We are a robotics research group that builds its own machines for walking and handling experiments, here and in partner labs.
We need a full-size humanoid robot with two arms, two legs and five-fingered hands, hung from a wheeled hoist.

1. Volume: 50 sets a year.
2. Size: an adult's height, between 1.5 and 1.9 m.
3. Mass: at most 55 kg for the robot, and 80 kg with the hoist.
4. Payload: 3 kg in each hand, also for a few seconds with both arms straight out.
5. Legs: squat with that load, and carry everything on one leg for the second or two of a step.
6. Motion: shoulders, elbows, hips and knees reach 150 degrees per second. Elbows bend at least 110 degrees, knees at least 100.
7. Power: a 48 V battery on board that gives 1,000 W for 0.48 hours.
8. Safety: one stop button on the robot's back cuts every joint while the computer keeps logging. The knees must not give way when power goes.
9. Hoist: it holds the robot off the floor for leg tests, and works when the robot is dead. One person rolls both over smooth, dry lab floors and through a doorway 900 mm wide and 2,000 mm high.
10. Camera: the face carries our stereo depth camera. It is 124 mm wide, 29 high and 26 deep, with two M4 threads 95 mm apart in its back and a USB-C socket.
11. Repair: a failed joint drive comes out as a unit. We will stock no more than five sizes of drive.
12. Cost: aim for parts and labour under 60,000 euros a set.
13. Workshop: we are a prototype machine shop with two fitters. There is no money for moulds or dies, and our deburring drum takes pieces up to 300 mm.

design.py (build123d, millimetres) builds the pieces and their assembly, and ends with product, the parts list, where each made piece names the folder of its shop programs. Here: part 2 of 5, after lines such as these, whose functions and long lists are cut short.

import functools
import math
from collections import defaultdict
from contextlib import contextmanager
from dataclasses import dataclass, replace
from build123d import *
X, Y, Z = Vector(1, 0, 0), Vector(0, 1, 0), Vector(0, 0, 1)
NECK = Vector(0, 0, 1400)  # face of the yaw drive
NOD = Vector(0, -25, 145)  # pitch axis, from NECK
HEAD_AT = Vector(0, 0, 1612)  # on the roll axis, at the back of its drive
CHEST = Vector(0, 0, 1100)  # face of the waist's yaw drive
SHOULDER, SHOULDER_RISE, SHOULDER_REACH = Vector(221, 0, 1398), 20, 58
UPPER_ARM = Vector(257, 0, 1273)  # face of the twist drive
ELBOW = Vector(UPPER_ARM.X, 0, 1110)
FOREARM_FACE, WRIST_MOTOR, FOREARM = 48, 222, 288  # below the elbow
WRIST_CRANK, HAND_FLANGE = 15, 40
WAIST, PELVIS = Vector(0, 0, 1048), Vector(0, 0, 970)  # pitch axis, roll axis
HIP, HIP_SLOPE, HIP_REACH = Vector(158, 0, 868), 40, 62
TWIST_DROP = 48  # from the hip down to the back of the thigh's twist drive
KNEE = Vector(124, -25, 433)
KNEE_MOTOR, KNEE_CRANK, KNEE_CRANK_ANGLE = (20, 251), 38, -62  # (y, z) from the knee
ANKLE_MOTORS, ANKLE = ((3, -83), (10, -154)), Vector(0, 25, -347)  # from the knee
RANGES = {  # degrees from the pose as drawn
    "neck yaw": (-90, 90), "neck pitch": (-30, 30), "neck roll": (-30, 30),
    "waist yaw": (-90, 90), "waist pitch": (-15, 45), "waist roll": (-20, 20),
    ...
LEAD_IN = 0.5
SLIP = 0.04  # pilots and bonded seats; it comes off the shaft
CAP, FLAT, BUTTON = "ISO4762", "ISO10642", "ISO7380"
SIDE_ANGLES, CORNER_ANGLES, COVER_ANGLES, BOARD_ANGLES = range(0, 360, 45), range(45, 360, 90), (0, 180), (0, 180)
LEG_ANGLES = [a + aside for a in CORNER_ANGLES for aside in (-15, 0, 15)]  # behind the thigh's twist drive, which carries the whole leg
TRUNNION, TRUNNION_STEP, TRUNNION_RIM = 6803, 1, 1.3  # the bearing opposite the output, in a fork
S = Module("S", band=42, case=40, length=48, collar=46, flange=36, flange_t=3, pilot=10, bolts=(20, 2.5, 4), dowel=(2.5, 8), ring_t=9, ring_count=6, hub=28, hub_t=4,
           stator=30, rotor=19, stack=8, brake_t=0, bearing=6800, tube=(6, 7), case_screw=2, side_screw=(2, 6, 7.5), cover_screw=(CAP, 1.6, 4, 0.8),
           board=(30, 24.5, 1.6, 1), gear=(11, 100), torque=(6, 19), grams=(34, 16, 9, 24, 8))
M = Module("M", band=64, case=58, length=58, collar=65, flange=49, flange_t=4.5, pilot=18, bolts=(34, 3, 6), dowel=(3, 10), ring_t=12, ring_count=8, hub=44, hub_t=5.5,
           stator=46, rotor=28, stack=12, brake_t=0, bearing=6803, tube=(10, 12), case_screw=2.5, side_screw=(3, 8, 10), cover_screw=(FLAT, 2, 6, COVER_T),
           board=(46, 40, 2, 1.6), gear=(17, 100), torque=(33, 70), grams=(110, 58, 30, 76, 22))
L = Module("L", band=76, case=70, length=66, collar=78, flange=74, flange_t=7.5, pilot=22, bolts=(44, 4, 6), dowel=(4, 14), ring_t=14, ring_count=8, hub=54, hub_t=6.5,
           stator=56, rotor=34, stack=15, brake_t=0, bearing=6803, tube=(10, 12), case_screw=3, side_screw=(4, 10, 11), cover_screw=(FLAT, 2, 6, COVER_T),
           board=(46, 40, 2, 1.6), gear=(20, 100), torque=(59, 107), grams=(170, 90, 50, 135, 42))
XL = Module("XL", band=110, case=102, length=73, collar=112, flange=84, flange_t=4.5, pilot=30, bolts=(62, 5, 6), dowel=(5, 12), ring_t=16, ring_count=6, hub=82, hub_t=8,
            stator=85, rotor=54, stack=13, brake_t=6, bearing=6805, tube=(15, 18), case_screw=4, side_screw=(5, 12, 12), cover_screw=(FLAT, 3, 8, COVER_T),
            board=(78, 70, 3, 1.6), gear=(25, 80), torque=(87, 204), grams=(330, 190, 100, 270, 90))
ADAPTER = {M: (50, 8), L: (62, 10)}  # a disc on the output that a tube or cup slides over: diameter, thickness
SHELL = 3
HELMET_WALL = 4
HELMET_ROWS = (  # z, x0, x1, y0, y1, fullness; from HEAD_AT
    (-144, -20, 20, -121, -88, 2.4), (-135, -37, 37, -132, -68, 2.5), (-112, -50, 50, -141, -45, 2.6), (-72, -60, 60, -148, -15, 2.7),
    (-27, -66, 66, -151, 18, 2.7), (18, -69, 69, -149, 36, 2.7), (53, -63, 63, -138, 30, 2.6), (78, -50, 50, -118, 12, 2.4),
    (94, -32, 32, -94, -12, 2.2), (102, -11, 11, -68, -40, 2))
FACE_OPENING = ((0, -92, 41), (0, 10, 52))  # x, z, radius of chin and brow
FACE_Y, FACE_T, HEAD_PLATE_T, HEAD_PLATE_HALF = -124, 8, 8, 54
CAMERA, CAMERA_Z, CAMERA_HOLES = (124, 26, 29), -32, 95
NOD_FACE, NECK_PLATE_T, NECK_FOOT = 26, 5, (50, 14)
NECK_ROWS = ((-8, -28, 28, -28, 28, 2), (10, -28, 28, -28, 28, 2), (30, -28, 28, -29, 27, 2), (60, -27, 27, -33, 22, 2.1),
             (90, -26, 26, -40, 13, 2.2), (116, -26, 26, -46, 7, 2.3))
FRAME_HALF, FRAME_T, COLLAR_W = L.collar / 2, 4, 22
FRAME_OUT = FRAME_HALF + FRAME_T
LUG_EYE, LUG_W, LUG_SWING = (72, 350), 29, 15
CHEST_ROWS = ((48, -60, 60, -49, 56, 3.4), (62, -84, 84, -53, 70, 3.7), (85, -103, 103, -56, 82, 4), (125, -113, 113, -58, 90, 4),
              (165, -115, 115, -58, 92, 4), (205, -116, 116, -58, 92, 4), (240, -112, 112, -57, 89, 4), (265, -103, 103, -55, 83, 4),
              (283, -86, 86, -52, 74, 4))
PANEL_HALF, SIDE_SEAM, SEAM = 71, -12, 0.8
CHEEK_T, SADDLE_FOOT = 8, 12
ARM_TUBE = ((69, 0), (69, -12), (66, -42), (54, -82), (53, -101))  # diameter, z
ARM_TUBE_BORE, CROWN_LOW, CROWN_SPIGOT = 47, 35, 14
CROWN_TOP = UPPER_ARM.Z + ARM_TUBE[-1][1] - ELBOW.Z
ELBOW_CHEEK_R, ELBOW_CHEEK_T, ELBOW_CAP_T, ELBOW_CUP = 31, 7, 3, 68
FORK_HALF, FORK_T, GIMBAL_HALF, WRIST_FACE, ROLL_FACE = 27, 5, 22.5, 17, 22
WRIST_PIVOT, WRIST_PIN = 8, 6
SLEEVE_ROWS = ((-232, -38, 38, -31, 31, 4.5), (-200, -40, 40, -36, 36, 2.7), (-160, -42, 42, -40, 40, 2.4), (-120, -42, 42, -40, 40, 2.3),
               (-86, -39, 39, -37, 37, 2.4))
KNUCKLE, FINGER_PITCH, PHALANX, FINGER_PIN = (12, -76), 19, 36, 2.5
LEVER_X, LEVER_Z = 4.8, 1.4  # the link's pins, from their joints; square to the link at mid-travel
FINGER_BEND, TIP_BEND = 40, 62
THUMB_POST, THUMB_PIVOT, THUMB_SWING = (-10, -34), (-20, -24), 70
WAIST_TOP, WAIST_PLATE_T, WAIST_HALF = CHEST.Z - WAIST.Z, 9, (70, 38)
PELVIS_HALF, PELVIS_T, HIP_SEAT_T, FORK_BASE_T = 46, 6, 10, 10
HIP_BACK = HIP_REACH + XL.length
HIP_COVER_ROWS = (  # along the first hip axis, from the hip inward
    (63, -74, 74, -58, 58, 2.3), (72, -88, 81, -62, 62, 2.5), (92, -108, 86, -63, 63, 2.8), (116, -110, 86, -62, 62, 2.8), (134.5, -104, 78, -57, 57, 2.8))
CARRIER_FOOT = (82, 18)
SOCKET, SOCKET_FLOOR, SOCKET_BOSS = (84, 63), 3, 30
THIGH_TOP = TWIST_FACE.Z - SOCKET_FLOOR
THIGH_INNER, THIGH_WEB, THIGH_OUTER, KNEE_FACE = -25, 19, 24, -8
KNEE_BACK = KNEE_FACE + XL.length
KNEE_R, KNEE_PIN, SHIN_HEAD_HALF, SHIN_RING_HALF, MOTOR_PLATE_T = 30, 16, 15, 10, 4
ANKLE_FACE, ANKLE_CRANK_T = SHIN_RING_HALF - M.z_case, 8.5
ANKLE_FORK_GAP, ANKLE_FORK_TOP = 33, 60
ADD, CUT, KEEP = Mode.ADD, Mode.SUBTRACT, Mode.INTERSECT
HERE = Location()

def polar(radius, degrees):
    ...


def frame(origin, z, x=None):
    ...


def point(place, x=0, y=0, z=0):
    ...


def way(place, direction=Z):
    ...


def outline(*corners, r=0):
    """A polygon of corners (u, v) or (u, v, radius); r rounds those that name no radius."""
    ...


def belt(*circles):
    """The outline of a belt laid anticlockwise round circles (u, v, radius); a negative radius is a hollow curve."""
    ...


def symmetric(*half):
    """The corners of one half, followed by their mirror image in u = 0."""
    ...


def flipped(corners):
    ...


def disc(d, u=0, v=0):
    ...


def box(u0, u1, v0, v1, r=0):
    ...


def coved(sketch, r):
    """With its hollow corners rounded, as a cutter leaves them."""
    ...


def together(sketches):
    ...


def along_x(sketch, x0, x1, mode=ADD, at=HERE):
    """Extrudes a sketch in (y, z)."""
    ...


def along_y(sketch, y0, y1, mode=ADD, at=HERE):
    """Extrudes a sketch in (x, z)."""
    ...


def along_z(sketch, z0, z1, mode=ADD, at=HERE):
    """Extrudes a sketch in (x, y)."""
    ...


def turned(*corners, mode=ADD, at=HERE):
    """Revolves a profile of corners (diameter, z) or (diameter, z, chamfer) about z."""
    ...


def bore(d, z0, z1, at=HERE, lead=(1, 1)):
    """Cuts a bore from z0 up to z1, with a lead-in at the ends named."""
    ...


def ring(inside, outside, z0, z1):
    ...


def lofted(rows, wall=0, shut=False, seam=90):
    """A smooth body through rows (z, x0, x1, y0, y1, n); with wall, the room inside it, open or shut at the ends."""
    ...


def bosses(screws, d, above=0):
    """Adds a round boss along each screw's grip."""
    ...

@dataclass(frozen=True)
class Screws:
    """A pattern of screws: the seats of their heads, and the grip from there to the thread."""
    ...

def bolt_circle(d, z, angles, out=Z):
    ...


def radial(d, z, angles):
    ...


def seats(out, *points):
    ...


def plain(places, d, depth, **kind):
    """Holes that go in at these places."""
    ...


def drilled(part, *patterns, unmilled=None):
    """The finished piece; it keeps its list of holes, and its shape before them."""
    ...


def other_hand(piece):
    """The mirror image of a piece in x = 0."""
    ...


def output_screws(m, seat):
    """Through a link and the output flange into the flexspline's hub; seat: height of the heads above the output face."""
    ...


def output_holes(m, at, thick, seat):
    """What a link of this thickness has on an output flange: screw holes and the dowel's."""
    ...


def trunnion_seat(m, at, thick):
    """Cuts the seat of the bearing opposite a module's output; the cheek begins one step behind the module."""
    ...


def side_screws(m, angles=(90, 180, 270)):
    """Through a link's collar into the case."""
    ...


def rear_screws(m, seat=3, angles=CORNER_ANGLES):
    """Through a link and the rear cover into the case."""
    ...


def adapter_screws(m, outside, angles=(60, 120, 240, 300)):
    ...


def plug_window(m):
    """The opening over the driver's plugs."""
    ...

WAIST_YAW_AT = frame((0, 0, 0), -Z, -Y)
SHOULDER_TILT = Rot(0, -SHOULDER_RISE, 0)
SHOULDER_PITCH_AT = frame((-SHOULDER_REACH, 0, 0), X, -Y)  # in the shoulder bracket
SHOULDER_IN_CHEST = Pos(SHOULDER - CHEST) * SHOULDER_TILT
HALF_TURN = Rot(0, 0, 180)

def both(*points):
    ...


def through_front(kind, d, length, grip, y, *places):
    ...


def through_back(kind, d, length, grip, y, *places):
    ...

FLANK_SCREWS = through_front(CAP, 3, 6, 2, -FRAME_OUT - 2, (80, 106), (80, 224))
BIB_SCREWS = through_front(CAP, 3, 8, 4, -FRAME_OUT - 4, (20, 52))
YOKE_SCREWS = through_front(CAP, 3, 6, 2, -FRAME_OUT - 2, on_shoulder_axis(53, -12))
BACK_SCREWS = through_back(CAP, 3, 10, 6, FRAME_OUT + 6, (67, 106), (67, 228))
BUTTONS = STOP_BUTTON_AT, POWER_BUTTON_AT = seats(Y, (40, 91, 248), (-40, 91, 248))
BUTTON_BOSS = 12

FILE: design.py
@functools.cache
def make_chest_flank_left():
    edge = PANEL_HALF + SEAM
    with BuildPart() as flank:
        add(lofted(CHEST_ROWS))
        along_y(outline((edge - 4, 59), (130, 59), (130, 196), (112, 208, 10), (98, 244, 40), (83, 270, 6), (edge, 270), (edge, 90, 40)), -70, SIDE_SEAM, KEEP)
        along_y(outline((0, 70), (66, 70), (89, 102), (89, 190), (98, 216), (130, 216), (130, 300), (0, 300)), -FRAME_OUT, 0, CUT)
        for pocket in (belt((86, 186, 6), (91, 212, 6), (85, 212, 6)), box(80, 92, 144, 168, r=5), box(76, 91, 99, 134, r=5), disc(10, 83, 242)):
            along_y(pocket, -70, -46, CUT)
        for floor, pocket in ((105, belt((-26, 126, 8), (-26, 178, 9))), (105, belt((-31, 198, 3), (-33, 203, 3))), (109, disc(7, -21, 196)), (94, belt((-30, 84, 3), (-24, 98, 4)))):
            along_x(pocket, floor, 130, CUT)
    return drilled(flank, FLANK_SCREWS.only(0, 2).clear(sunk=14))


def make_chest_flank_right():
    return other_hand(make_chest_flank_left())


def make_back_shell():
    with BuildPart() as shell:
        add(lofted(CHEST_ROWS, seam=270))
        add(lofted(CHEST_ROWS, SHELL, True, seam=270), mode=CUT)
        along_x(outline((SIDE_SEAM + SEAM, 40), (110, 40), (110, 290), (50, 290), (50, 210, 14), (SIDE_SEAM + SEAM, 206)), -130, 130, KEEP)
        along_z(box(-44, 44, -50, FRAME_OUT + 1), 40, 60, CUT)
        along_z(box(-LUG_W / 2 - 1, LUG_W / 2 + 1, 40, 68), 270, 290, CUT)
        bosses(BACK_SCREWS.only(0, 1), 11, above=32.5)
        bosses(BACK_SCREWS.only(2, 3), 11, above=37.5)
        for button in BUTTONS:
            along_z(disc(28), -BUTTON_BOSS, 0, at=button)
        for window in (belt((12, 140, 9), (12, 186, 10)), belt((8, 88, 6), (14, 112, 8)), belt((54, 140, 6), (54, 184, 7))):
            along_x(window, -130, 130, CUT)
        along_y(together(belt((x, z, 6), (x, z + 42, 6)) for x in (-36, -12, 12, 36) for z in (100, 168)), 70, 100, CUT)  # vents
    return drilled(shell, BACK_SCREWS.clear(sunk=45), plain(BUTTONS, 16.3, BUTTON_BOSS))


def make_shoulder_yoke():
    """The cowl behind the neck, with a strap over each shoulder drive."""
    out = FRAME_OUT + 6
    with BuildPart() as yoke:
        along_y(outline(*symmetric((100, 274), (93, 304), (80, 319, 20), (58, 327), (54, 336, 6), (28, 347, 10))), 8, out)
        along_y(outline(*symmetric((104, 270), (89, 302), (78, 315, 18), (55, 324), (51, 333, 4), (27, 343, 8))), 0, out - SHELL, CUT)
        along_z(belt((0, -20, 33), (0, 4, 33)), 300, 360, CUT)
        for turn in (HERE, HALF_TURN):
            at = turn * SHOULDER_IN_CHEST * Pos(-SHOULDER_REACH, 0, 0)
            along_x(outline((-out, -24), (out, -24), (out, 48, 30), (-out, 48, 30)), -68, -38, at=at)
            along_x(outline((-FRAME_OUT, -30), (FRAME_OUT, -30), (FRAME_OUT, 43, 21), (-FRAME_OUT, 43, 21)), -80, -30, CUT, at)
            y0, y1 = (-60, -FRAME_OUT - 2) if turn is HERE else (FRAME_OUT + 2, 60)
            along_y(belt((-53, -12, 7), (-53, 4, 9)), y0, y1, CUT, at)
            along_y(outline((-61, 23), (-45, 23), (-53, 44), r=4), *((-60, -25) if turn is HERE else (25, 60)), CUT, at)
    return drilled(yoke, YOKE_SCREWS.clear(), YOKE_SCREWS.at(HALF_TURN).clear(sunk=4))


def make_chest_bib():
    with BuildPart() as bib:
        along_y(outline(*symmetric((0, 21, 6), (20, 40, 6), (38, 44, 6), (56, 58, 1))), -53, -FRAME_OUT)
        along_z(outline(*symmetric((0, -54, 300), (60, -46), (60, -40))), 0, 60, KEEP)
    return drilled(bib, BIB_SCREWS.clear(sunk=6))


# ---------------------------------------------------------------- neck, from NECK, and head, from HEAD_AT

NOD_AT = frame(NOD + X * NOD_FACE, X, Z)
TILT_AT = frame((0, -S.length, 0), -Y, Z)  # in the head
TILT_IN_NECK = Pos(HEAD_AT - NECK) * TILT_AT
HEAD_PLATE_Y = -S.length - HEAD_PLATE_T
NECK_COVER_SCREWS = Screws(FLAT, 2.5, 8, 3, radial(NECK_FOOT[0] + 6, 10, (235, 305)))
FACE_SCREWS = through_front(CAP, 3, 12, 6, HEAD_PLATE_Y - 6, (31, 40))
HELMET_SCREWS = Screws(CAP, 3, 14, 8, [frame((s * (HEAD_PLATE_HALF + 8), HEAD_PLATE_Y + HEAD_PLATE_T / 2, z), X * s) for s in (1, -1) for z in (-10, 2)])
CAMERA_SCREWS = through_back(CAP, 4, 12, FACE_T, FACE_Y + FACE_T, (CAMERA_HOLES / 2, CAMERA_Z))


def make_neck_post():
    back, (d, foot) = NOD_FACE - S.length, NECK_FOOT
    with BuildPart() as post:
        along_x(belt((17, foot, 0), (16, foot + 6.1, -6), (4, 118, -10), (NOD.Y, NOD.Z, 21), (-44, 114, -10), (-16.5, foot + 6.1, -6), (-17, foot, 0)), -30, -11)
        along_y(outline((-18, 0), (-11, 0), (-11, 123), (back, 123), (back, 170), (back - NECK_PLATE_T, 170), (back - NECK_PLATE_T, 117), (-18, 117)), -60, 30, KEEP)
        along_z(disc(d), 0, foot)
        bore(S.pilot, 0, foot, lead=(1, 0))
    return drilled(post, output_holes(S, HERE, foot, foot), rear_screws(S, NECK_PLATE_T).at(NOD_AT).clear(), NECK_COVER_SCREWS.tapped(), NECK_COVER_SCREWS.at(HALF_TURN).tapped())


def neck_cover(front):
    with BuildPart() as cover:
        add(lofted(NECK_ROWS))
        add(lofted(NECK_ROWS, 2.5), mode=CUT)
        add(ring(NECK_FOOT[0], NECK_FOOT[0] + 3, 2, NECK_FOOT[1]))
        reach, gap = (-80, -0.2) if front else (80, 0.2)
        along_x(outline((gap, -20), (gap, 20), (gap - 20, 120), (reach, 120), (reach, -20)), -40, 40, KEEP)
        along_y(disc(22 if front else 12, 0, 48 if front else 26), -60, 60, CUT)
    return drilled(cover, NECK_COVER_SCREWS.at(HERE if front else HALF_TURN).clear())


def make_neck_front_cover():
    return neck_cover(True)


def make_neck_rear_cover():
    return neck_cover(False)


def make_neck_bracket():
    top = HEAD_AT.Z - NECK.Z
    with BuildPart() as bracket:
        along_x(belt((NOD.Y, NOD.Z, 17), (NECK_PLATE_T, top - 21, 0), (NECK_PLATE_T, top + 21, 0), (0, top + 21, 0)), NOD_FACE, NOD_FACE + NECK_PLATE_T)
        along_y(outline((-21, top - 21, 8), (NOD_FACE, top - 21), (NOD_FACE, top + 21), (-21, top + 21, 8)), 0, NECK_PLATE_T)
        along_y(disc(26, 0, top), 0, NECK_PLATE_T, CUT)
        bore(S.pilot, 0, NECK_PLATE_T, NOD_AT, (0, 1))
    return drilled(bracket, output_holes(S, NOD_AT, NECK_PLATE_T, 3), rear_screws(S, NECK_PLATE_T).at(TILT_IN_NECK).clear())


def make_head_plate():
    with BuildPart() as plate:
        along_y(outline(*symmetric((HEAD_PLATE_HALF, -18, 3), (HEAD_PLATE_HALF, 9, 3), (40, 16, 8), (38, 47, 6), (22, 47, 6), (16, 19, 8))), HEAD_PLATE_Y, -S.length)
        bore(S.pilot, 0, HEAD_PLATE_T, TILT_AT)
        for x in (-29, 29):
            along_y(disc(20, x, 0), HEAD_PLATE_Y, -S.length, CUT)
    return drilled(plate, output_holes(S, TILT_AT, HEAD_PLATE_T, 5), FACE_SCREWS.tapped(HEAD_PLATE_T), HELMET_SCREWS.tapped())


def camera_outline(grow=0):
    half = (CAMERA[0] - CAMERA[2]) / 2
    return belt((-half, CAMERA_Z, CAMERA[2] / 2 + grow), (half, CAMERA_Z, CAMERA[2] / 2 + grow))


def make_helmet():
    with BuildPart() as helmet:
        add(lofted(HELMET_ROWS))
        add(lofted(HELMET_ROWS, HELMET_WALL, True), mode=CUT)
        along_x(outline((-84, -150), (60, -150), (60, 8), (-36, -20, 30), (-60, -50, 40), (-66, -110, 40)), -80, 80, CUT)  # open behind the jaw
        along_y(belt(*FACE_OPENING), -160, FACE_Y + FACE_T + 1, CUT)
        along_y(camera_outline(0.8), -160, FACE_Y + FACE_T + 1, CUT)
        for window in (outline((-92, 6), (-40, 16), (-18, 56), (-96, 54), r=9), belt((-76, -34, 5), (-70, -12, 7)), belt((-84, -80, 4), (-78, -58, 5)),
                       belt((-98, -118, 3), (-92, -100, 5)), belt((-100, -8, 3), (-103, 14, 2))):
            along_x(window, -80, 80, CUT)
        for vent in (((28, -84, 5), (36, -50, 8)), ((30, -22, 7), (18, 0, 5))):
            along_z(belt(*vent), 66, 110, CUT)
            along_z(belt(*flipped(vent)), 66, 110, CUT)
        along_z(outline((-22, -112), (22, -112), (0, -78), r=6), 66, 110, CUT)
        for x in (-22, 22):
            along_z(belt((x, -116, 4), (x * 1.2, -104, 5)), -150, -128, CUT)
        for sign in (1, -1):
            along_x(belt((HEAD_PLATE_Y + 4, -10, 5.5), (HEAD_PLATE_Y + 4, 2, 5.5)), *sorted((sign * HEAD_PLATE_HALF, sign * 66)))
    return drilled(helmet, HELMET_SCREWS.clear(sunk=8))


def make_face_frame():
    with BuildPart() as face:
        along_y(belt(*[(x, z, r - 0.5) for x, z, r in FACE_OPENING]), FACE_Y, FACE_Y + FACE_T)
        along_y(camera_outline(), FACE_Y, FACE_Y + FACE_T)
        bosses(FACE_SCREWS, 11, above=HEAD_PLATE_Y - FACE_Y - 8)
        along_y(box(-39, 39, -14, 31, r=4), FACE_Y, FACE_Y + FACE_T, CUT)
        along_y(belt((-4, CAMERA_Z, 4), (4, CAMERA_Z, 4)), FACE_Y, FACE_Y + FACE_T, CUT)  # for a USB-C plug
        along_y(outline(*symmetric((36, -98, 9), (39, -57, 9))), FACE_Y, FACE_Y + FACE_T, CUT)
    return drilled(face, FACE_SCREWS.clear(sunk=HEAD_PLATE_Y - FACE_Y - 6), CAMERA_SCREWS.clear(),
                   plain(seats(-Y, *both((13, FACE_Y, 49))), 7, FACE_T), plain(seats(-Y, *both((41, FACE_Y, -53))), 3.5, FACE_T))


def make_camera():
    with BuildPart() as camera:
        along_y(camera_outline(), FACE_Y - CAMERA[1], FACE_Y)
        fillet(camera.faces().sort_by(Axis.Y)[0].edges(), 3)
        along_y(camera_outline(-5), FACE_Y - CAMERA[1], FACE_Y - CAMERA[1] + 1, CUT)
    return drilled(camera, CAMERA_SCREWS.tapped())


def make_camera_window():
    with BuildPart() as window:
        along_y(camera_outline(-5), FACE_Y - CAMERA[1], FACE_Y - CAMERA[1] + 1)
        for x in (-47, -14, 12, 47):
            along_y(disc(10, x, CAMERA_Z), FACE_Y - CAMERA[1], FACE_Y - CAMERA[1] + 0.4, CUT)
    return window.part


# ---------------------------------------------------------------- waist, from WAIST, and pelvis, from PELVIS

HALF_L = L.length / 2
WAIST_PITCH_AT = frame((-HALF_L, 0, 0), -X, -Z)
ROLL_AT = frame((0, -HALF_L, 0), -Y, -Z)  # a drive centred on a fore-aft axis, its output in front
WAIST_ROLL_AT = ROLL_AT * HALF_TURN
WAIST_UNDER = WAIST_TOP - WAIST_PLATE_T
WAIST_CHEEK_SCREWS = Screws(FLAT, 5, 18, CHEEK_T, seats(-X, *[(-HALF_L - CHEEK_T, y, 36) for y in (-32, 32)]))
WAIST_IDLE_SCREWS = WAIST_CHEEK_SCREWS.at(Pos(TRUNNION_STEP, 0, 0) * HALF_TURN)
GUARD_SCREWS = Screws(CAP, 3, 16, 10, seats(-Z, *[(66, y, WAIST_UNDER - 10) for y in (-16, 16)]))
HIP_TILT = Rot(0, HIP_SLOPE, 0)
HIP_PITCH_AT = frame((-HIP_REACH, 0, 0), X, -Y)  # in the hip fork and the hip seat
HIP_IN_PELVIS = Pos(HIP - PELVIS) * HIP_TILT
PELVIS_OUT, SEAT_MIDDLE = PELVIS_HALF + PELVIS_T, -HIP_BACK - HIP_SEAT_T / 2
HIP_SEAT_SCREWS = Screws(FLAT, 4, 14, PELVIS_T, seats(-Y, *[(SEAT_MIDDLE, -PELVIS_OUT, 9 - 17 * k) for k in range(4)]))
HIP_COVER_SCREWS = Screws(CAP, 3, 8, 3, seats(-Y, *[(SEAT_MIDDLE, -PELVIS_OUT - 3, z) for z in (36, -56)]))
BUCKLE_SCREWS = through_front(CAP, 3, 10, 5, -PELVIS_OUT - 5, (13, 27), (10, -33))
IMU_SCREWS = through_back(CAP, 3, 8, 3, PELVIS_OUT + 3, (15, -28))


def make_waist_plate():
    x, y = WAIST_HALF
    yaw = Pos(CHEST - WAIST) * WAIST_YAW_AT
    with BuildPart() as plate:
        along_z(box(-x, x, -y, y, r=10), WAIST_UNDER, WAIST_TOP)
        for y0 in (-y, y - 12):
            along_z(box(-HALF_L, HALF_L + TRUNNION_STEP, y0, y0 + 12), 31, WAIST_UNDER)
        along_z(box(-6.5, 6.5, 0, y), 31, WAIST_TOP - 2, CUT)  # the cables' way
        bore(L.pilot, 0, WAIST_PLATE_T, yaw, (1, 0))
    return drilled(plate, output_holes(L, yaw, WAIST_PLATE_T, 4), WAIST_CHEEK_SCREWS.tapped(), WAIST_IDLE_SCREWS.tapped(),
                   GUARD_SCREWS.tapped(WAIST_PLATE_T), GUARD_SCREWS.at(HALF_TURN).tapped(WAIST_PLATE_T))


def waist_cheek_outline():
    return belt((0, 0, 29), (36, WAIST_UNDER - 10, 4), (38, WAIST_UNDER - 2, 2), (-38, WAIST_UNDER - 2, 2), (-36, WAIST_UNDER - 10, 4))


def make_waist_drive_cheek():
    with BuildPart() as cheek:
        along_x(waist_cheek_outline(), -HALF_L - CHEEK_T, -HALF_L)
        bore(L.pilot, 0, CHEEK_T, WAIST_PITCH_AT)
    return drilled(cheek, output_holes(L, WAIST_PITCH_AT, CHEEK_T, 4), WAIST_CHEEK_SCREWS.clear())


def make_waist_idle_cheek():
    with BuildPart() as cheek:
        along_x(waist_cheek_outline(), HALF_L + TRUNNION_STEP, HALF_L + TRUNNION_STEP + CHEEK_T)
        trunnion_seat(L, WAIST_PITCH_AT, CHEEK_T)
    return drilled(cheek, WAIST_IDLE_SCREWS.clear())


def make_waist_guard():
    x, y = WAIST_HALF
    with BuildPart() as guard:
        along_z(outline((44, -y), (x, -y, 10), (x, y, 10), (44, y)), WAIST_UNDER - 10, WAIST_UNDER)
        along_x(outline((-y, -22, 8), (y, -22, 8), (y, WAIST_UNDER), (-y, WAIST_UNDER)), 52, 60)
        along_x(box(10 - y, y - 10, -13, WAIST_UNDER - 10, r=6), 52, 60, CUT)
    return drilled(guard, GUARD_SCREWS.clear())


def make_waist_cross():
    """Holds the pitch drive above the roll drive, at right angles to it."""
    drop, half, r = PELVIS.Z - WAIST.Z, COLLAR_W / 2, L.collar / 2
    roll = Pos(0, 0, drop) * WAIST_ROLL_AT
    with BuildPart() as cross:
        along_y(outline(*symmetric((36.5, drop - 13.3), (47, drop + 15, 20), (44, drop + 40, 22), (half, drop + 50, 10), (half, -12))), -HALF_L, half)
        along_y(disc(L.collar, 0, drop), -half, half)
        along_x(coved(disc(L.collar) + box(-HALF_L, half, -50, 0), 9.5), -half, half)
        along_y(disc(L.collar, 0, drop), -HALF_L, -half, CUT)
        along_y(box(-50, 50, drop - r, drop - 2), -HALF_L, -half, CUT)  # the hood's horns end blunt
        along_x(disc(L.band + 1), -60, -half, CUT)
        along_x(disc(L.case + 2), half, 60, CUT)
        bore(L.case, L.z_case - COLLAR_W, L.z_case, WAIST_PITCH_AT, (0, 1))
        bore(L.case, -L.length, L.z_case, roll, (0, 1))
    return drilled(cross, side_screws(L).at(WAIST_PITCH_AT).clear(), side_screws(L, (135, 180, 225)).at(roll).clear())


def make_hip_seat():
    with BuildPart() as seat:
        along_x(box(-PELVIS_HALF, PELVIS_HALF, -48, 48, r=2), -HIP_BACK - HIP_SEAT_T, -HIP_BACK)
        along_x(box(-25, 25, -36, 36, r=14), -HIP_BACK - HIP_SEAT_T, -HIP_BACK, CUT)
    return drilled(seat, rear_screws(XL, 5).at(HIP_PITCH_AT).clear(sunk=HIP_SEAT_T - 5), HIP_SEAT_SCREWS.tapped(), behind(HIP_SEAT_SCREWS).tapped())


def behind(screws):
    """The mirror image of a pattern in y = 0."""
    return across(screws).at(HALF_TURN)


def across(screws):
    """The mirror image of a pattern in x = 0."""
    return replace(screws, seats=[reflected(seat) for seat in screws.seats])


def reflected(place):
    """Where a piece that is symmetric in its own y = 0 lies as its mirror image in x = 0."""
    return frame(*[Vector(-v.X, v.Y, v.Z) for v in (place.position, way(place), way(place, X))])


def pelvis_plate(y0, y1):
    """The V, with a hub between its arms."""
    def corner(along, up):
        p = point(HIP_IN_PELVIS, -along, 0, up)
        return p.X, p.Z
    tip = corner(HIP_BACK, 0)[1] - corner(HIP_BACK, 0)[0] / math.tan(math.radians(HIP_SLOPE))
    along_y(outline(*symmetric((0, tip, 10), (*corner(HIP_BACK, 66), 3), (*corner(HIP_BACK + 14, 66), 3), (*corner(HIP_BACK + 14, -2), 3), (31, 35, 26))), y0, y1)


def pelvis_holes():
    left = [*HIP_SEAT_SCREWS.at(HIP_IN_PELVIS).clear(), *HIP_COVER_SCREWS.at(HIP_IN_PELVIS).tapped(PELVIS_T)]
    return left + [replace(h, at=Vector(-h.at.X, h.at.Y, h.at.Z)) for h in left]


def make_pelvis_front_plate():
    with BuildPart() as plate:
        pelvis_plate(-PELVIS_OUT, -PELVIS_HALF)
        along_y(disc(55), -PELVIS_HALF, -HALF_L)
        bore(L.pilot, 0, PELVIS_OUT - HALF_L, WAIST_ROLL_AT)
    return drilled(plate, pelvis_holes(), output_holes(L, WAIST_ROLL_AT, PELVIS_OUT - HALF_L, 11), BUCKLE_SCREWS.tapped(PELVIS_T))


def make_pelvis_rear_plate():  # drawn as if in front
    with BuildPart() as plate:
        pelvis_plate(-PELVIS_OUT, -PELVIS_HALF)
        along_y(disc(36), -PELVIS_HALF, -HALF_L - TRUNNION_STEP)
        trunnion_seat(L, HALF_TURN * WAIST_ROLL_AT, PELVIS_OUT - HALF_L)
    return drilled(plate, pelvis_holes(), IMU_SCREWS.at(HALF_TURN).tapped(PELVIS_T))


def make_inertial_sensor():
    with BuildPart() as sensor:
        along_y(box(-19, 19, -39, -17, r=3), PELVIS_OUT, PELVIS_OUT + 3)
        along_y(box(-11, 11, -39, -17, r=2), PELVIS_OUT, PELVIS_OUT + 12)
    return drilled(sensor, IMU_SCREWS.clear())


def make_pelvis_cover():
    def shield(grow, y):
        return Location(Plane.XZ.offset(-y)) * belt((0, -42, 6 + grow), (8, -14, 19 + grow), (0, 14, 26 + grow), (-8, -14, 19 + grow))

    def eye(r, y):
        return Location(Plane.XZ.offset(-y)) * belt((0, -7, r), (0, 5, r))
    with BuildPart() as cover:
        loft([shield(5, -PELVIS_OUT), shield(4, -PELVIS_OUT - 6), shield(-2, -PELVIS_OUT - 11)])
        loft([eye(11, -PELVIS_OUT), eye(16, -PELVIS_OUT - 11)], mode=CUT)
    return drilled(cover, BUCKLE_SCREWS.clear(sunk=6))


@functools.cache
def make_hip_cover_left():
    """Half a drum round the first hip drive. Turned about, it is also the rear half on the right."""
    inward = frame((0, 0, 0), -X, Z)
    with BuildPart() as cover:
        add(inward * lofted(HIP_COVER_ROWS))
        add(inward * lofted(HIP_COVER_ROWS, SHELL, True), mode=CUT)
        along_y(outline((3, -141, 4), (16, -141, 5), (22, -132), (170, -118), (170, 80), (3, 80)), -80, -0.4, KEEP, HIP_IN_PELVIS.inverse())
        along_x(together([disc(XL.flange + 3), disc(9, 0, -62)]), -HIP_REACH - 10, -HIP_REACH, CUT)
        along_x(disc(XL.case + 1), -HIP_BACK, -HIP_BACK + 10, CUT)
        for window in (belt((-108, -10, 10), (-108, 32, 12)), belt((-104, -60, 11), (-106, -42, 9)), outline((-94, -92), (-84, -82), (-94, -76), r=2)):
            along_y(window, -80, -20, CUT)
        along_y(outline((-124, 7), (-98, 9), (-102, 32), (-122, 31), r=7), -95, -65, CUT, Rot(-45, 0, 0))  # square to the wall, so that its rim is blunt
        for seat in HIP_COVER_SCREWS.seats:
            along_y(belt((SEAT_MIDDLE, seat.position.Z, 5), (SEAT_MIDDLE + 14, seat.position.Z, 7)), -PELVIS_OUT - 6, -PELVIS_OUT)
    return drilled(cover, HIP_COVER_SCREWS.clear(sunk=3))


def make_hip_cover_right():
    return other_hand(make_hip_cover_left())


# ---------------------------------------------------------------- shoulder and upper arm

HALF_M = M.length / 2
DOWNWARD = frame((0, 0, 0), -Z, X)
ARM_TWIST_AT = Pos(UPPER_ARM - SHOULDER) * DOWNWARD
ELBOW_AT = frame((-HALF_M, 0, 0), -X, -Z)
FOREARM_TWIST_AT = Pos(0, 0, -FOREARM_FACE)
CROWN_SCREWS = Screws(FLAT, 3, 8, 3.2, radial(ARM_TUBE_BORE + 6.4, CROWN_TOP + CROWN_SPIGOT / 2, (30, 150, 210, 270, 330)))
ELBOW_CHEEK_SCREWS = Screws(FLAT, 5, 14, ELBOW_CHEEK_T, seats(-X, (-HALF_M - ELBOW_CHEEK_T, 13, 40), (-HALF_M - ELBOW_CHEEK_T, -2.5, 50)))
ELBOW_IDLE_SCREWS = across(ELBOW_CHEEK_SCREWS)
ELBOW_CAP_AT = frame((-HALF_M - ELBOW_CHEEK_T, 0, 0), -X, Z)
ELBOW_CAP_SCREWS = Screws(FLAT, 2, 6, ELBOW_CAP_T, bolt_circle(49, ELBOW_CAP_T, (0, 120, 240)))


@functools.cache
def make_shoulder_bracket_left():
    """From the pitch drive's flange round to the front of the roll drive."""
    front = -HALF_L - CHEEK_T
    with BuildPart() as bracket:
        along_x(coved(disc(66) + box(front, 0, -28, 28), 20), -SHOULDER_REACH, -28)
        along_y(disc(L.collar + 4), -HALF_L, 40, CUT)
        along_y(coved(disc(72) + box(-30, 0, -28, 28), 12), front, -HALF_L)
        along_y(belt((9.5 - SHOULDER_REACH, 0, 5.5), (0, 0, 5.5)), 0, 40, CUT)  # the cable's way
        bore(L.pilot, 0, 30, SHOULDER_PITCH_AT, (1, 0))
        bore(L.pilot, 0, 3, ROLL_AT, (1, 0))
        along_y(disc(33), front, front + 1.5, CUT)
    return drilled(bracket, output_screws(L, 11).at(SHOULDER_PITCH_AT).clear(sunk=16), plain([SHOULDER_PITCH_AT * frame((L.bolts[0] / 2, 0, 0), -Z)], 4.1, 4, through=False),
                   output_holes(L, SHOULDER_TILT.inverse() * ROLL_AT, CHEEK_T, 4), plain([ROLL_AT * p for p in bolt_circle(60, CHEEK_T, range(0, 360, 45))], 4, 4, through=False))


def make_shoulder_bracket_right():
    return other_hand(make_shoulder_bracket_left())


def make_shoulder_saddle():
    """A ring round the roll drive, on a foot that carries the twist drive."""
    x, foot = UPPER_ARM.X - SHOULDER.X, UPPER_ARM.Z + L.length - SHOULDER.Z
    top, half, r = foot + SADDLE_FOOT, COLLAR_W / 2, L.case / 2
    with BuildPart() as saddle:
        along_y(belt((0, 0, L.collar / 2), (x - r - 7.5, top, -7.5), (x - r, foot, 0), (x + r, foot, 0), (x + r - 14, -36, 14), (47, -13, -7.5)), -half, half)
        along_z(belt((x, 0, r), (x + r, -half, 0), (x + r, half, 0), (x, 0, r), (x - r, half, 0), (x - r, -half, 0)), foot, top)
        along_y(disc(14, 54, -34), -half, half, CUT)
        along_y(disc(12, 35, -35), -half, half, CUT)
        along_z(disc(50, x, 0), foot, foot + 8, CUT)
        for turn in (HERE, HALF_TURN):
            along_z(plug_window(L), foot, top, CUT, Pos(x, 0, 0) * turn)
        bore(L.case, L.z_case - COLLAR_W, L.z_case, ROLL_AT)
    return drilled(saddle, side_screws(L, (135, 180, 225)).at(ROLL_AT).clear(), rear_screws(L, SADDLE_FOOT).at(ARM_TWIST_AT).clear())


def make_arm_tube():
    d, thick = ADAPTER[L]
    with BuildPart() as tube:
        turned((d, 0, LEAD_IN), *ARM_TUBE, (ARM_TUBE_BORE, ARM_TUBE[-1][1], LEAD_IN), (ARM_TUBE_BORE, -84), (d - 1, -42), (d - 1, -thick - 0.5), (d, -thick - 0.5))
        fillet([e for e in tube.edges().filter_by(GeomType.CIRCLE) if (round(2 * e.radius), round(e.arc_center.Z)) in ARM_TUBE[2:4]], 120)
    return drilled(tube, adapter_screws(L, ARM_TUBE[0][0]).at(DOWNWARD).clear(), CROWN_SCREWS.at(Pos(ELBOW - UPPER_ARM)).clear())


# ---------------------------------------------------------------- elbow and forearm, from ELBOW

def make_elbow_crown():
    """Plugs the arm tube and carries both cheeks; its front is cut back for the folded forearm."""
    with BuildPart() as crown:
        along_z(box(-HALF_M, HALF_M, -ARM_TUBE[-1][0] / 2, ARM_TUBE[-1][0] / 2, r=11), CROWN_LOW, CROWN_TOP - 6)
        along_z(disc(ARM_TUBE[-1][0] - 0.2), CROWN_TOP - 6, CROWN_TOP)
        turned((0, CROWN_TOP), (ARM_TUBE_BORE - SLIP, CROWN_TOP), (ARM_TUBE_BORE - SLIP, CROWN_TOP + CROWN_SPIGOT, LEAD_IN), (0, CROWN_TOP + CROWN_SPIGOT))
        along_x(box(-34.6, 0, -90, 0), -40, 40, CUT, Rot(-RANGES["elbow"][1], 0, 0))
        along_z(disc(30), CROWN_LOW, CROWN_TOP + CROWN_SPIGOT, CUT)
    return drilled(crown, CROWN_SCREWS.tapped(), ELBOW_CHEEK_SCREWS.tapped(), ELBOW_IDLE_SCREWS.tapped(), plain(seats(Y, (0, 26.5, 46)), 10, 14))


def elbow_cheek_outline():
    return belt((0, 0, ELBOW_CHEEK_R), (12, 48, 9), (-3, 48, 9))


@functools.cache
def make_elbow_drive_cheek_left():
    with BuildPart() as cheek:
        along_x(elbow_cheek_outline(), -HALF_M - ELBOW_CHEEK_T, -HALF_M)
        bore(M.pilot, 0, ELBOW_CHEEK_T, ELBOW_AT)
    return drilled(cheek, output_holes(M, ELBOW_AT, ELBOW_CHEEK_T, 4), ELBOW_CHEEK_SCREWS.clear(), ELBOW_CAP_SCREWS.at(ELBOW_CAP_AT).tapped(ELBOW_CHEEK_T))


def make_elbow_drive_cheek_right():
    return other_hand(make_elbow_drive_cheek_left())


@functools.cache
def make_elbow_idle_cheek_left():
    with BuildPart() as cheek:
        along_x(elbow_cheek_outline(), HALF_M, HALF_M + ELBOW_CHEEK_T)
        along_x(box(-40, 40, -40, CROWN_LOW), HALF_M, HALF_M + TRUNNION_STEP, CUT)
        trunnion_seat(M, ELBOW_AT, ELBOW_CHEEK_T)
    return drilled(cheek, ELBOW_IDLE_SCREWS.clear(), ELBOW_CAP_SCREWS.at(HALF_TURN * ELBOW_CAP_AT).tapped(ELBOW_CHEEK_T))


def make_elbow_idle_cheek_right():
    return other_hand(make_elbow_idle_cheek_left())


def make_elbow_cap():
    with BuildPart() as cap:
        turned((0, 0), (2 * ELBOW_CHEEK_R - 2, 0), (2 * ELBOW_CHEEK_R - 2, ELBOW_CAP_T, 1.5), (0, ELBOW_CAP_T))
    return drilled(cap, ELBOW_CAP_SCREWS.clear())


def make_elbow_saddle():
    """A ring round the elbow drive, on a cup that covers the forearm drive's output."""
    (d, thick), half = ADAPTER[M], M.side_screw[2]
    middle, roof = -HALF_M - M.z_side, thick + 3 - FOREARM_FACE
    with BuildPart() as saddle:
        along_x(coved(belt((0, 0, M.collar / 2), (-20, roof, 0), (20, roof, 0)) + box(-31, 31, roof - 1, roof), 5.5), middle - half, middle + half)
        along_z(disc(ELBOW_CUP), -FOREARM_FACE - 15, roof)
        bore(M.band + 1, -FOREARM_FACE - 15, -FOREARM_FACE - 4, lead=(0, 0))
        bore(d, -FOREARM_FACE - 4, -FOREARM_FACE + thick, lead=(1, 0))
        bore(M.case, M.z_case - 2 * half, M.z_case, ELBOW_AT)
        along_z(belt((0, 0, 5.5), (18, 0, 5.5)), -FOREARM_FACE + thick, -32.5, CUT)  # the cable's way
    return drilled(saddle, side_screws(M).at(ELBOW_AT).clear(), adapter_screws(M, ELBOW_CUP).at(FOREARM_TWIST_AT).clear())


SOCKET_TOP = -FOREARM_FACE - M.length
FORK_OUT = FORK_HALF + FORK_T
WRIST_MOTOR_AT = frame((WRIST_FACE, 0, -WRIST_MOTOR), X, -Y)
WRIST_ROLL_AT = frame((0, -ROLL_FACE, 0), -Y, Z)  # from the wrist's centre
FORK_TOP_SCREWS = Screws(FLAT, 4, 12, FORK_T, seats(X, *[(FORK_OUT, y, SOCKET_TOP - 8) for y in (-8, 8)]))
FORK_BLOCK_SCREWS = Screws(FLAT, 3, 10, FORK_T, seats(X, *[(FORK_OUT, y, 29 - WRIST_MOTOR) for y in (-12, 12)]))
SLEEVE_SCREWS = Screws(CAP, 3, 10, 5, seats(X, *[(FORK_OUT + 5, 0, z) for z in (-130, -180)]))
HAND_SCREWS = Screws(FLAT, 3, 10, 4, seats(Z, *both((10, -10, 4 - HAND_FLANGE), (10, 12, 4 - HAND_FLANGE))))


def make_forearm_socket():
    with BuildPart() as socket:
        along_z(box(-FORK_HALF, FORK_HALF, -FORK_HALF, FORK_HALF, r=14), SOCKET_TOP - 14, SOCKET_TOP)
        along_z(box(-15, 15, -22, 22, r=12), SOCKET_TOP - 14, SOCKET_TOP, CUT)
    return drilled(socket, rear_screws(M, 5).at(FOREARM_TWIST_AT).clear(sunk=9), FORK_TOP_SCREWS.tapped(), across(FORK_TOP_SCREWS).tapped())


def make_forearm_cheek():
    with BuildPart() as cheek:
        along_x(belt((0, -FOREARM, 13), (0, -WRIST_MOTOR, 24), (10, SOCKET_TOP - 5, 4), (-10, SOCKET_TOP - 5, 4), (0, -WRIST_MOTOR, 24)), FORK_HALF, FORK_OUT)
        along_x(disc(S.case + 1, 0, -WRIST_MOTOR), FORK_HALF, FORK_OUT, CUT)
        along_x(belt((0, -163, 10), (0, -145, 8)), FORK_HALF, FORK_OUT, CUT)
    return drilled(cheek, FORK_TOP_SCREWS.clear(), FORK_BLOCK_SCREWS.clear(), SLEEVE_SCREWS.tapped(FORK_T), plain(seats(X, (FORK_OUT, 0, -FOREARM)), WRIST_PIVOT + 2, FORK_T, reamed=True))


def make_wrist_block():
    """Spaces the cheeks and holds the wrist's pitch drive."""
    z, half = -WRIST_MOTOR, S.collar / 2
    with BuildPart() as block:
        along_x(box(-half, half, z - 28, z + 35, r=3), -FORK_HALF, FORK_HALF)
        along_x(disc(S.band + 1, 0, z), WRIST_FACE + S.z_case, FORK_HALF, CUT)
        along_x(box(0, 40, z - 40, z + (S.band + 1) / 2), WRIST_FACE - 1, FORK_HALF, CUT)  # room for crank and link
        bore(S.case, -WRIST_FACE - FORK_HALF, S.z_case, WRIST_MOTOR_AT, (0, 0))
        along_y(box(1, 15, z - 14, z + 18, r=3), -half, -half + 5, CUT)
    return drilled(block, side_screws(S, (0, 180)).at(WRIST_MOTOR_AT).clear(), FORK_BLOCK_SCREWS.tapped(), across(FORK_BLOCK_SCREWS).tapped())


def make_wrist_crank():
    thick = GIMBAL_HALF - WRIST_FACE
    with BuildPart() as crank:
        along_z(belt((0, 0, 14), (-WRIST_CRANK, 0, 4.5)), 0, thick)
        along_z(disc(WRIST_PIN - 0.05, -WRIST_CRANK, 0), thick, thick + 4)
        bore(S.pilot, 0, thick, lead=(1, 0))
    return drilled(crank, output_holes(S, HERE, thick, 3))


def make_wrist_link():
    with BuildPart() as link:
        along_z(belt((0, 0, 4.5), (FOREARM - WRIST_MOTOR, 0, 4.5)), 0, 4)
    return drilled(link, plain(seats(Z, (0, 0, 4), (FOREARM - WRIST_MOTOR, 0, 4)), WRIST_PIN, 4, reamed=True))

def make_wrist_gimbal():
    """A collar for the roll drive, on two trunnions."""
    front = -ROLL_FACE - S.z_case
    with BuildPart() as gimbal:
        along_y(box(-GIMBAL_HALF, GIMBAL_HALF, -S.collar / 2, S.collar / 2, r=14), front, 20)
        along_x(disc(WRIST_PIVOT + 4), 0.1 - FORK_HALF, FORK_HALF - 0.1)
        along_x(disc(WRIST_PIVOT - SLIP), -FORK_OUT, FORK_OUT)
        along_x(disc(WRIST_PIN - 0.05, WRIST_CRANK, 0), GIMBAL_HALF, GIMBAL_HALF + 4)
        bore(S.case, -ROLL_FACE - 20, S.z_case, WRIST_ROLL_AT)
    return drilled(gimbal, side_screws(S, (0, 180)).at(WRIST_ROLL_AT).clear())


def make_hand_bracket():
    with BuildPart() as bracket:
        along_y(belt((0, 0, 14), (-14, -HAND_FLANGE, 0), (14, -HAND_FLANGE, 0)), -ROLL_FACE - 5, -ROLL_FACE)
        along_y(box(-14, 14, -HAND_FLANGE, 4 - HAND_FLANGE), -ROLL_FACE, 18)
    pilot = plain(seats(Y, WRIST_ROLL_AT.position), S.pilot, 5, reamed=True)
    return drilled(bracket, pilot, output_holes(S, WRIST_ROLL_AT, 5, 3), HAND_SCREWS.clear())


def make_forearm_sleeve():
    """One half; two close round the forearm from its sides."""
    with BuildPart() as sleeve:
        add(lofted(SLEEVE_ROWS))
        add(lofted(SLEEVE_ROWS, 2.5), mode=CUT)
        along_y(outline((0.1, -196), (FORK_OUT + 0.3, -196, 28), (FORK_OUT + 0.3, -240), (50, -240), (50, -80), (36, -80), (18, -104, 10), (0.1, -104)), -50, 50, KEEP)
        along_x(box(-24.5, 24.5, -240, -170), 0, FORK_OUT + 0.3, CUT)
        bosses(SLEEVE_SCREWS, 10, above=3)
        along_y(together([disc(24, 0, -135), disc(4, 10, -111)]), -50, 50, CUT)
        for bearing, window in ((52, belt((0, -141, 6), (0, -121, 5))), (52, disc(12, 0, -186)), (36, disc(10, 0, -166))):
            for sign in (1, -1):
                along_x(window, 30, 50, CUT, Rot(0, 0, sign * bearing))
        for window in (belt((0, -166, 6), (0, -146, 9)), belt((0, -214, 6), (0, -197, 8)), belt((0, -116, 6), (0, -102, 7))):
            along_x(window, 30, 50, CUT)
    return drilled(sleeve, SLEEVE_SCREWS.clear(sunk=6))


def make_sleeve_plug():
    with BuildPart() as plug:
        turned((0, -6), (26, -6), (26, -4.5), (24, -4.5), (24, 0), (26, 0), (26, 1.5, 1), (0, 1.5))
    return plug.part


# ---------------------------------------------------------------- the bought hand (left), from its flange

FINGERS = {"index": -1.5, "middle": -0.5, "ring": 0.5, "little": 1.5}


def knuckle_at(finger):
    return Pos(KNUCKLE[0], FINGERS[finger] * FINGER_PITCH, KNUCKLE[1]) * Rot(0, FINGER_BEND, 0)


@functools.cache
def make_palm_left():
    rows = ((-66, -6, 24, -40, 40, 4.5), (-46, -14, 27, -41, 41, 4), (-20, -18, 26, -38, 36, 3.5), (0, -17, 18, -28, 24, 3))
    x, y = THUMB_POST
    with BuildPart() as palm:
        add(lofted(rows))
        along_z(disc(20, x, y), -42, -6)
        along_z(box(-40, x + 11, -60, y + 11, r=10), -34.2, -13.8, CUT)
        along_z(disc(5, x, y), -36, -12)
        for finger in FINGERS:
            along_y(belt((0, 0, 7), (-9, 11, 6)), -3, 1, at=knuckle_at(finger))
            along_y(disc(3), -8, 8, at=knuckle_at(finger))
            along_y(disc(FINGER_PIN, LEVER_X, -LEVER_Z), 1, 3, at=knuckle_at(finger))
    return drilled(palm, HAND_SCREWS.at(Pos(0, 0, HAND_FLANGE)).tapped())


def make_palm_right():
    return other_hand(make_palm_left())


def make_finger():
    with BuildPart() as finger:
        along_y(belt((0, 0, 8.5), (0, -PHALANX, 8)), -8, 8)
        chamfer(finger.faces().filter_by(Axis.Y).edges(), 1.5)
        along_y(outline((-12, 12), (-12, -13), (-5, -13), (-5, -22), (-12, -22), (-12, -50), (12, -50), (12, -26), (5.5, -26), (5.5, -14), (12, -14), (12, 12)), -3.1, 3.1, CUT)
        for z in (0, -PHALANX):
            along_y(disc(3.1, 0, z), -9, 9, CUT)
    return finger.part


@functools.cache
def make_fingertip_left():
    """From the middle joint."""
    with BuildPart() as tip:
        along_y(belt((0, -17, 7.5), (-4, -38, 5.5)), -7.5, 7.5, at=Rot(0, TIP_BEND, 0))
        chamfer(tip.faces().filter_by(Axis.Y).edges(), 2.5)
        along_y(belt((0, 0, 7), (0, -16, 6)), -3, 1, at=Rot(0, TIP_BEND, 0))
        along_y(disc(3), -8, 8)
        along_y(disc(FINGER_PIN, -LEVER_X, LEVER_Z), 1, 3)
    return drilled(tip)


def make_fingertip_right():
    return other_hand(make_fingertip_left())


def make_finger_link():
    """Crosses from the back of the knuckle to the front of the middle joint, and so curls the tip."""
    eyes = (LEVER_X, -LEVER_Z), (-LEVER_X, LEVER_Z - PHALANX)
    with BuildPart() as link:
        along_y(belt(*[(*eye, 1.6) for eye in eyes]), -0.9, 0.9)
        for eye in eyes:
            along_y(disc(4.6, *eye), -0.9, 0.9)
            along_y(disc(FINGER_PIN + SLIP, *eye), -1, 1, CUT)
    return link.part


def make_thumb_base():
    y, z = THUMB_PIVOT
    with BuildPart() as base:
        along_z(disc(19), -34, -14)
        along_x(belt((y, z, 7), (-6, z, 7)), -3, 3)
        along_x(disc(4, y, z), -9, 9)
        along_z(disc(5.1), -34, -14, CUT)
    return base.part


def make_thumb():
    y, z = THUMB_PIVOT
    with BuildPart() as thumb:
        along_x(belt((y, z, 9), (y - 5, z - 40, 10), (y + 1, z - 80, 7)), -9, 9)
        chamfer(thumb.faces().filter_by(Axis.X).edges(), 2.5)
        along_x(box(y - 12, y + 12, z - 12, z + 12), -3.1, 3.1, CUT)
        along_x(disc(4.1, y, z), -10, 10, CUT)
        for drop in (38, 50, 62):
            along_x(box(y - 20, y - 18 + drop / 7, z - drop - 2, z - drop + 2), -4, 4, CUT)
    return thumb.part


# ---------------------------------------------------------------- hip, from HIP

FORK_REAR = HALF_L + TRUNNION_STEP
HIP_ARM_SCREWS = Screws(CAP, 5, 10, 3, seats(Y, *[(FORK_BASE_T / 2 - HIP_REACH, FORK_REAR + 3, z) for z in (-26, 0, 26)]))
THIGH_TWIST_AT = frame((0, 0, -TWIST_DROP - L.length), -Z, Y)
HIP_CAP_SCREWS = Screws(FLAT, 3, 8, 4.5, [frame((x, 0, z), (x, 0, z)) for x, z in (polar(43.5, 67), polar(43.5, 113))])


def hip_arm_outline():
    root = FORK_BASE_T - HIP_REACH
    return coved(belt((-HIP_REACH, -21, 0), (0, 0, 27.5), (-HIP_REACH, 21, 0)) + box(-HIP_REACH, root, -31, 31), 7.5)


@functools.cache
def make_hip_fork_left():
    front = -HALF_L - CHEEK_T
    with BuildPart() as fork:
        along_x(belt((0, 0, XL.flange / 2 - 2), (front, 31, 0), (front, -31, 0), (0, 0, XL.flange / 2 - 2), (FORK_REAR, -32, 0), (FORK_REAR, 32, 0)),
                -HIP_REACH, FORK_BASE_T - HIP_REACH)
        along_y(hip_arm_outline(), front, -HALF_L)
        bore(XL.pilot, 0, FORK_BASE_T, HIP_PITCH_AT, (1, 0))
        bore(L.pilot, 0, CHEEK_T, ROLL_AT, (1, 0))
    return drilled(fork, output_holes(XL, HIP_PITCH_AT, FORK_BASE_T, 6), output_holes(L, HIP_TILT.inverse() * ROLL_AT, CHEEK_T, 4), HIP_ARM_SCREWS.tapped())


def make_hip_fork_right():
    return other_hand(make_hip_fork_left())


def make_hip_rear_arm():
    with BuildPart() as arm:
        along_y(belt((-HIP_REACH, -34, 0), (0, 0, 19), (-HIP_REACH, 34, 0)), FORK_REAR, FORK_REAR + CHEEK_T)
        trunnion_seat(L, ROLL_AT, CHEEK_T)
        along_y(disc(20, -35, 0), FORK_REAR, FORK_REAR + CHEEK_T, CUT)
    return drilled(arm, HIP_ARM_SCREWS.clear(sunk=5))


def make_hip_carrier():
    """A ring round the roll drive, on a foot that carries the thigh's twist drive."""
    (d, foot), half, r = CARRIER_FOOT, COLLAR_W / 2, L.collar / 2
    with BuildPart() as carrier:
        along_z(disc(d) & box(-r, r, -d, d), -TWIST_DROP, foot - TWIST_DROP)
        along_y(disc(L.band + 1), -50, 50, CUT)
        along_y(belt((0, 0, r), (-r, -TWIST_DROP, 0), (r, -TWIST_DROP, 0)), -half, half)
        along_z(disc(50) + box(-7, 7, 0, d), -TWIST_DROP, 7 - TWIST_DROP, CUT)  # the cables' way
        bore(L.case, L.z_case - COLLAR_W, L.z_case, ROLL_AT)
    return drilled(carrier, side_screws(L).at(ROLL_AT).clear(), rear_screws(L, 8, LEG_ANGLES).at(THIGH_TWIST_AT).clear(sunk=foot - 8, wide=7), HIP_CAP_SCREWS.tapped(through=4))


def make_hip_cap():
    low = CARRIER_FOOT[1] - TWIST_DROP + 0.5
    with BuildPart() as cap:
        along_y(belt((0, 0, 43.5), (-43.5, low, 0), (43.5, low, 0)), 1 - HALF_L, HALF_L - 1)
        fillet([e for e in cap.faces().filter_by(Axis.Y).edges() if e.center().Z > low + 1], 3)
        along_y(belt((0, 0, 39.3), (-39.3, low, 0), (39.3, low, 0)), -40, 40, CUT)
        for y in (-4, 14):
            along_x(belt((y, -16, 4), (y, 14, 5)), -50, 50, CUT)
        along_x(box(25, 40, -12, 6, r=3), -50, 50, CUT)  # for the cables
        bosses(HIP_CAP_SCREWS, 8, above=-1)
    return drilled(cap, HIP_CAP_SCREWS.clear())


def make_thigh_socket():
    """Surrounds the twist drive; from that drive's output face."""
    d, height = SOCKET
    with BuildPart() as socket:
        turned((L.pilot, 0, LEAD_IN), (L.band + 2, 0), (L.band + 2, height, LEAD_IN), (d, height, 1), (d, -SOCKET_FLOOR, 2), (SOCKET_BOSS - SLIP, -SOCKET_FLOOR),
               (SOCKET_BOSS - SLIP, -SOCKET_FLOOR - 2, LEAD_IN), (L.pilot, -SOCKET_FLOOR - 2))
        unmilled = socket.part
        along_y(belt((0, 36, 13), (22, height + 4, 1), (-22, height + 4, 1)), -50, 0, CUT)
    return drilled(socket, output_holes(L, frame((0, 0, 0), -Z, Y), SOCKET_FLOOR, SOCKET_FLOOR),
                   plain([p for z in (height - 8, height - 17) for p in radial(d, z, (195, 210, 225, 315, 330, 345))], 4, 3.2), unmilled=unmilled)


# ---------------------------------------------------------------- thigh and shin (left), from KNEE

def round_knee_motor(radius, degrees):
    return tuple(a + b for a, b in zip(KNEE_MOTOR, polar(radius, degrees)))


def from_outside(kind, d, length, grip, x, *places):
    return Screws(kind, d, length, grip, seats(X, *[(x + grip, y, z) for y, z in places]))


def from_inside(kind, d, length, grip, x, *places):
    return Screws(kind, d, length, grip, seats(-X, *[(x - grip, y, z) for y, z in places]))


LEVER = polar(KNEE_CRANK, KNEE_CRANK_ANGLE)
KNEE_MOTOR_AT = frame((KNEE_FACE, *KNEE_MOTOR), -X, (0, -LEVER[0], -LEVER[1]))
TWIST_IN_THIGH = Pos(HIP - KNEE) * THIGH_TWIST_AT
THIGH_ROOF = 7
THIGH_FLANK = ((THIGH_OUTER, -40), (THIGH_OUTER, 58, 30), (16, 88, 40), (THIGH_OUTER, 180))  # x, z of the outer face
MOTOR_PLATE_SCREWS = from_outside(FLAT, 4, 12, MOTOR_PLATE_T, KNEE_BACK, *[round_knee_motor(57, a) for a in (-40, 0, 40, 140, 180, 220)])
DISC_SCREWS = from_outside(CAP, 3, 8, 4.6, KNEE_BACK + MOTOR_PLATE_T, *[round_knee_motor(56, a) for a in (20, 160, 270)])
KNEE_CHEEK_SCREWS = from_inside(FLAT, 6, 16, CHEEK_T, THIGH_INNER, (-22, 56), (-9, 78), (-24, 100))
KNEE_PIN_AT = frame((THIGH_INNER - CHEEK_T, 0, 0), -X, Z)
KNEE_PIN_SCREWS = Screws(FLAT, 3, 8, 3, bolt_circle(34, 3, (0, 120, 240)))
LINK_CAP_SCREW = Screws(FLAT, 4, 8, 3, [Pos(0, 0, 1)])  # from the end of a link's pin
INNER_COVER_SCREWS = from_inside(CAP, 3, 8, 3, THIGH_INNER, (-24, 302), (62, 302), (-33, 170))
LATTICE_SCREWS = from_outside(CAP, 3, 8, 3, THIGH_OUTER, (-15, -6), (-6, 52), (-34, 204))
ANKLE_MOTOR_AT = frame((ANKLE_FACE, *ANKLE_MOTORS[0]), X, -Y), frame((-ANKLE_FACE, *ANKLE_MOTORS[1]), -X, -Y)
ANKLE_MOTOR_SCREWS = side_screws(M, (0, 180))
ANKLE_WEB_SCREWS = side_screws(M, CORNER_ANGLES)  # sunk into the shin's webs
ANKLE_FORK_SCREWS = Screws(CAP, 5, 40, ANKLE_FORK_TOP - ANKLE_FORK_GAP, seats(-Z, (0, -6, ANKLE_FORK_GAP), (0, 6, ANKLE_FORK_GAP)))


def thigh_outline():
    y, z = KNEE_MOTOR
    return belt((0, 0, KNEE_R), (230, 20, -200), (y, z - 4, 64), (y, z + 8, 64), (55, THIGH_TOP - 16, 16), (-10, THIGH_TOP - 37, 37), (-10, z - 4, 37))
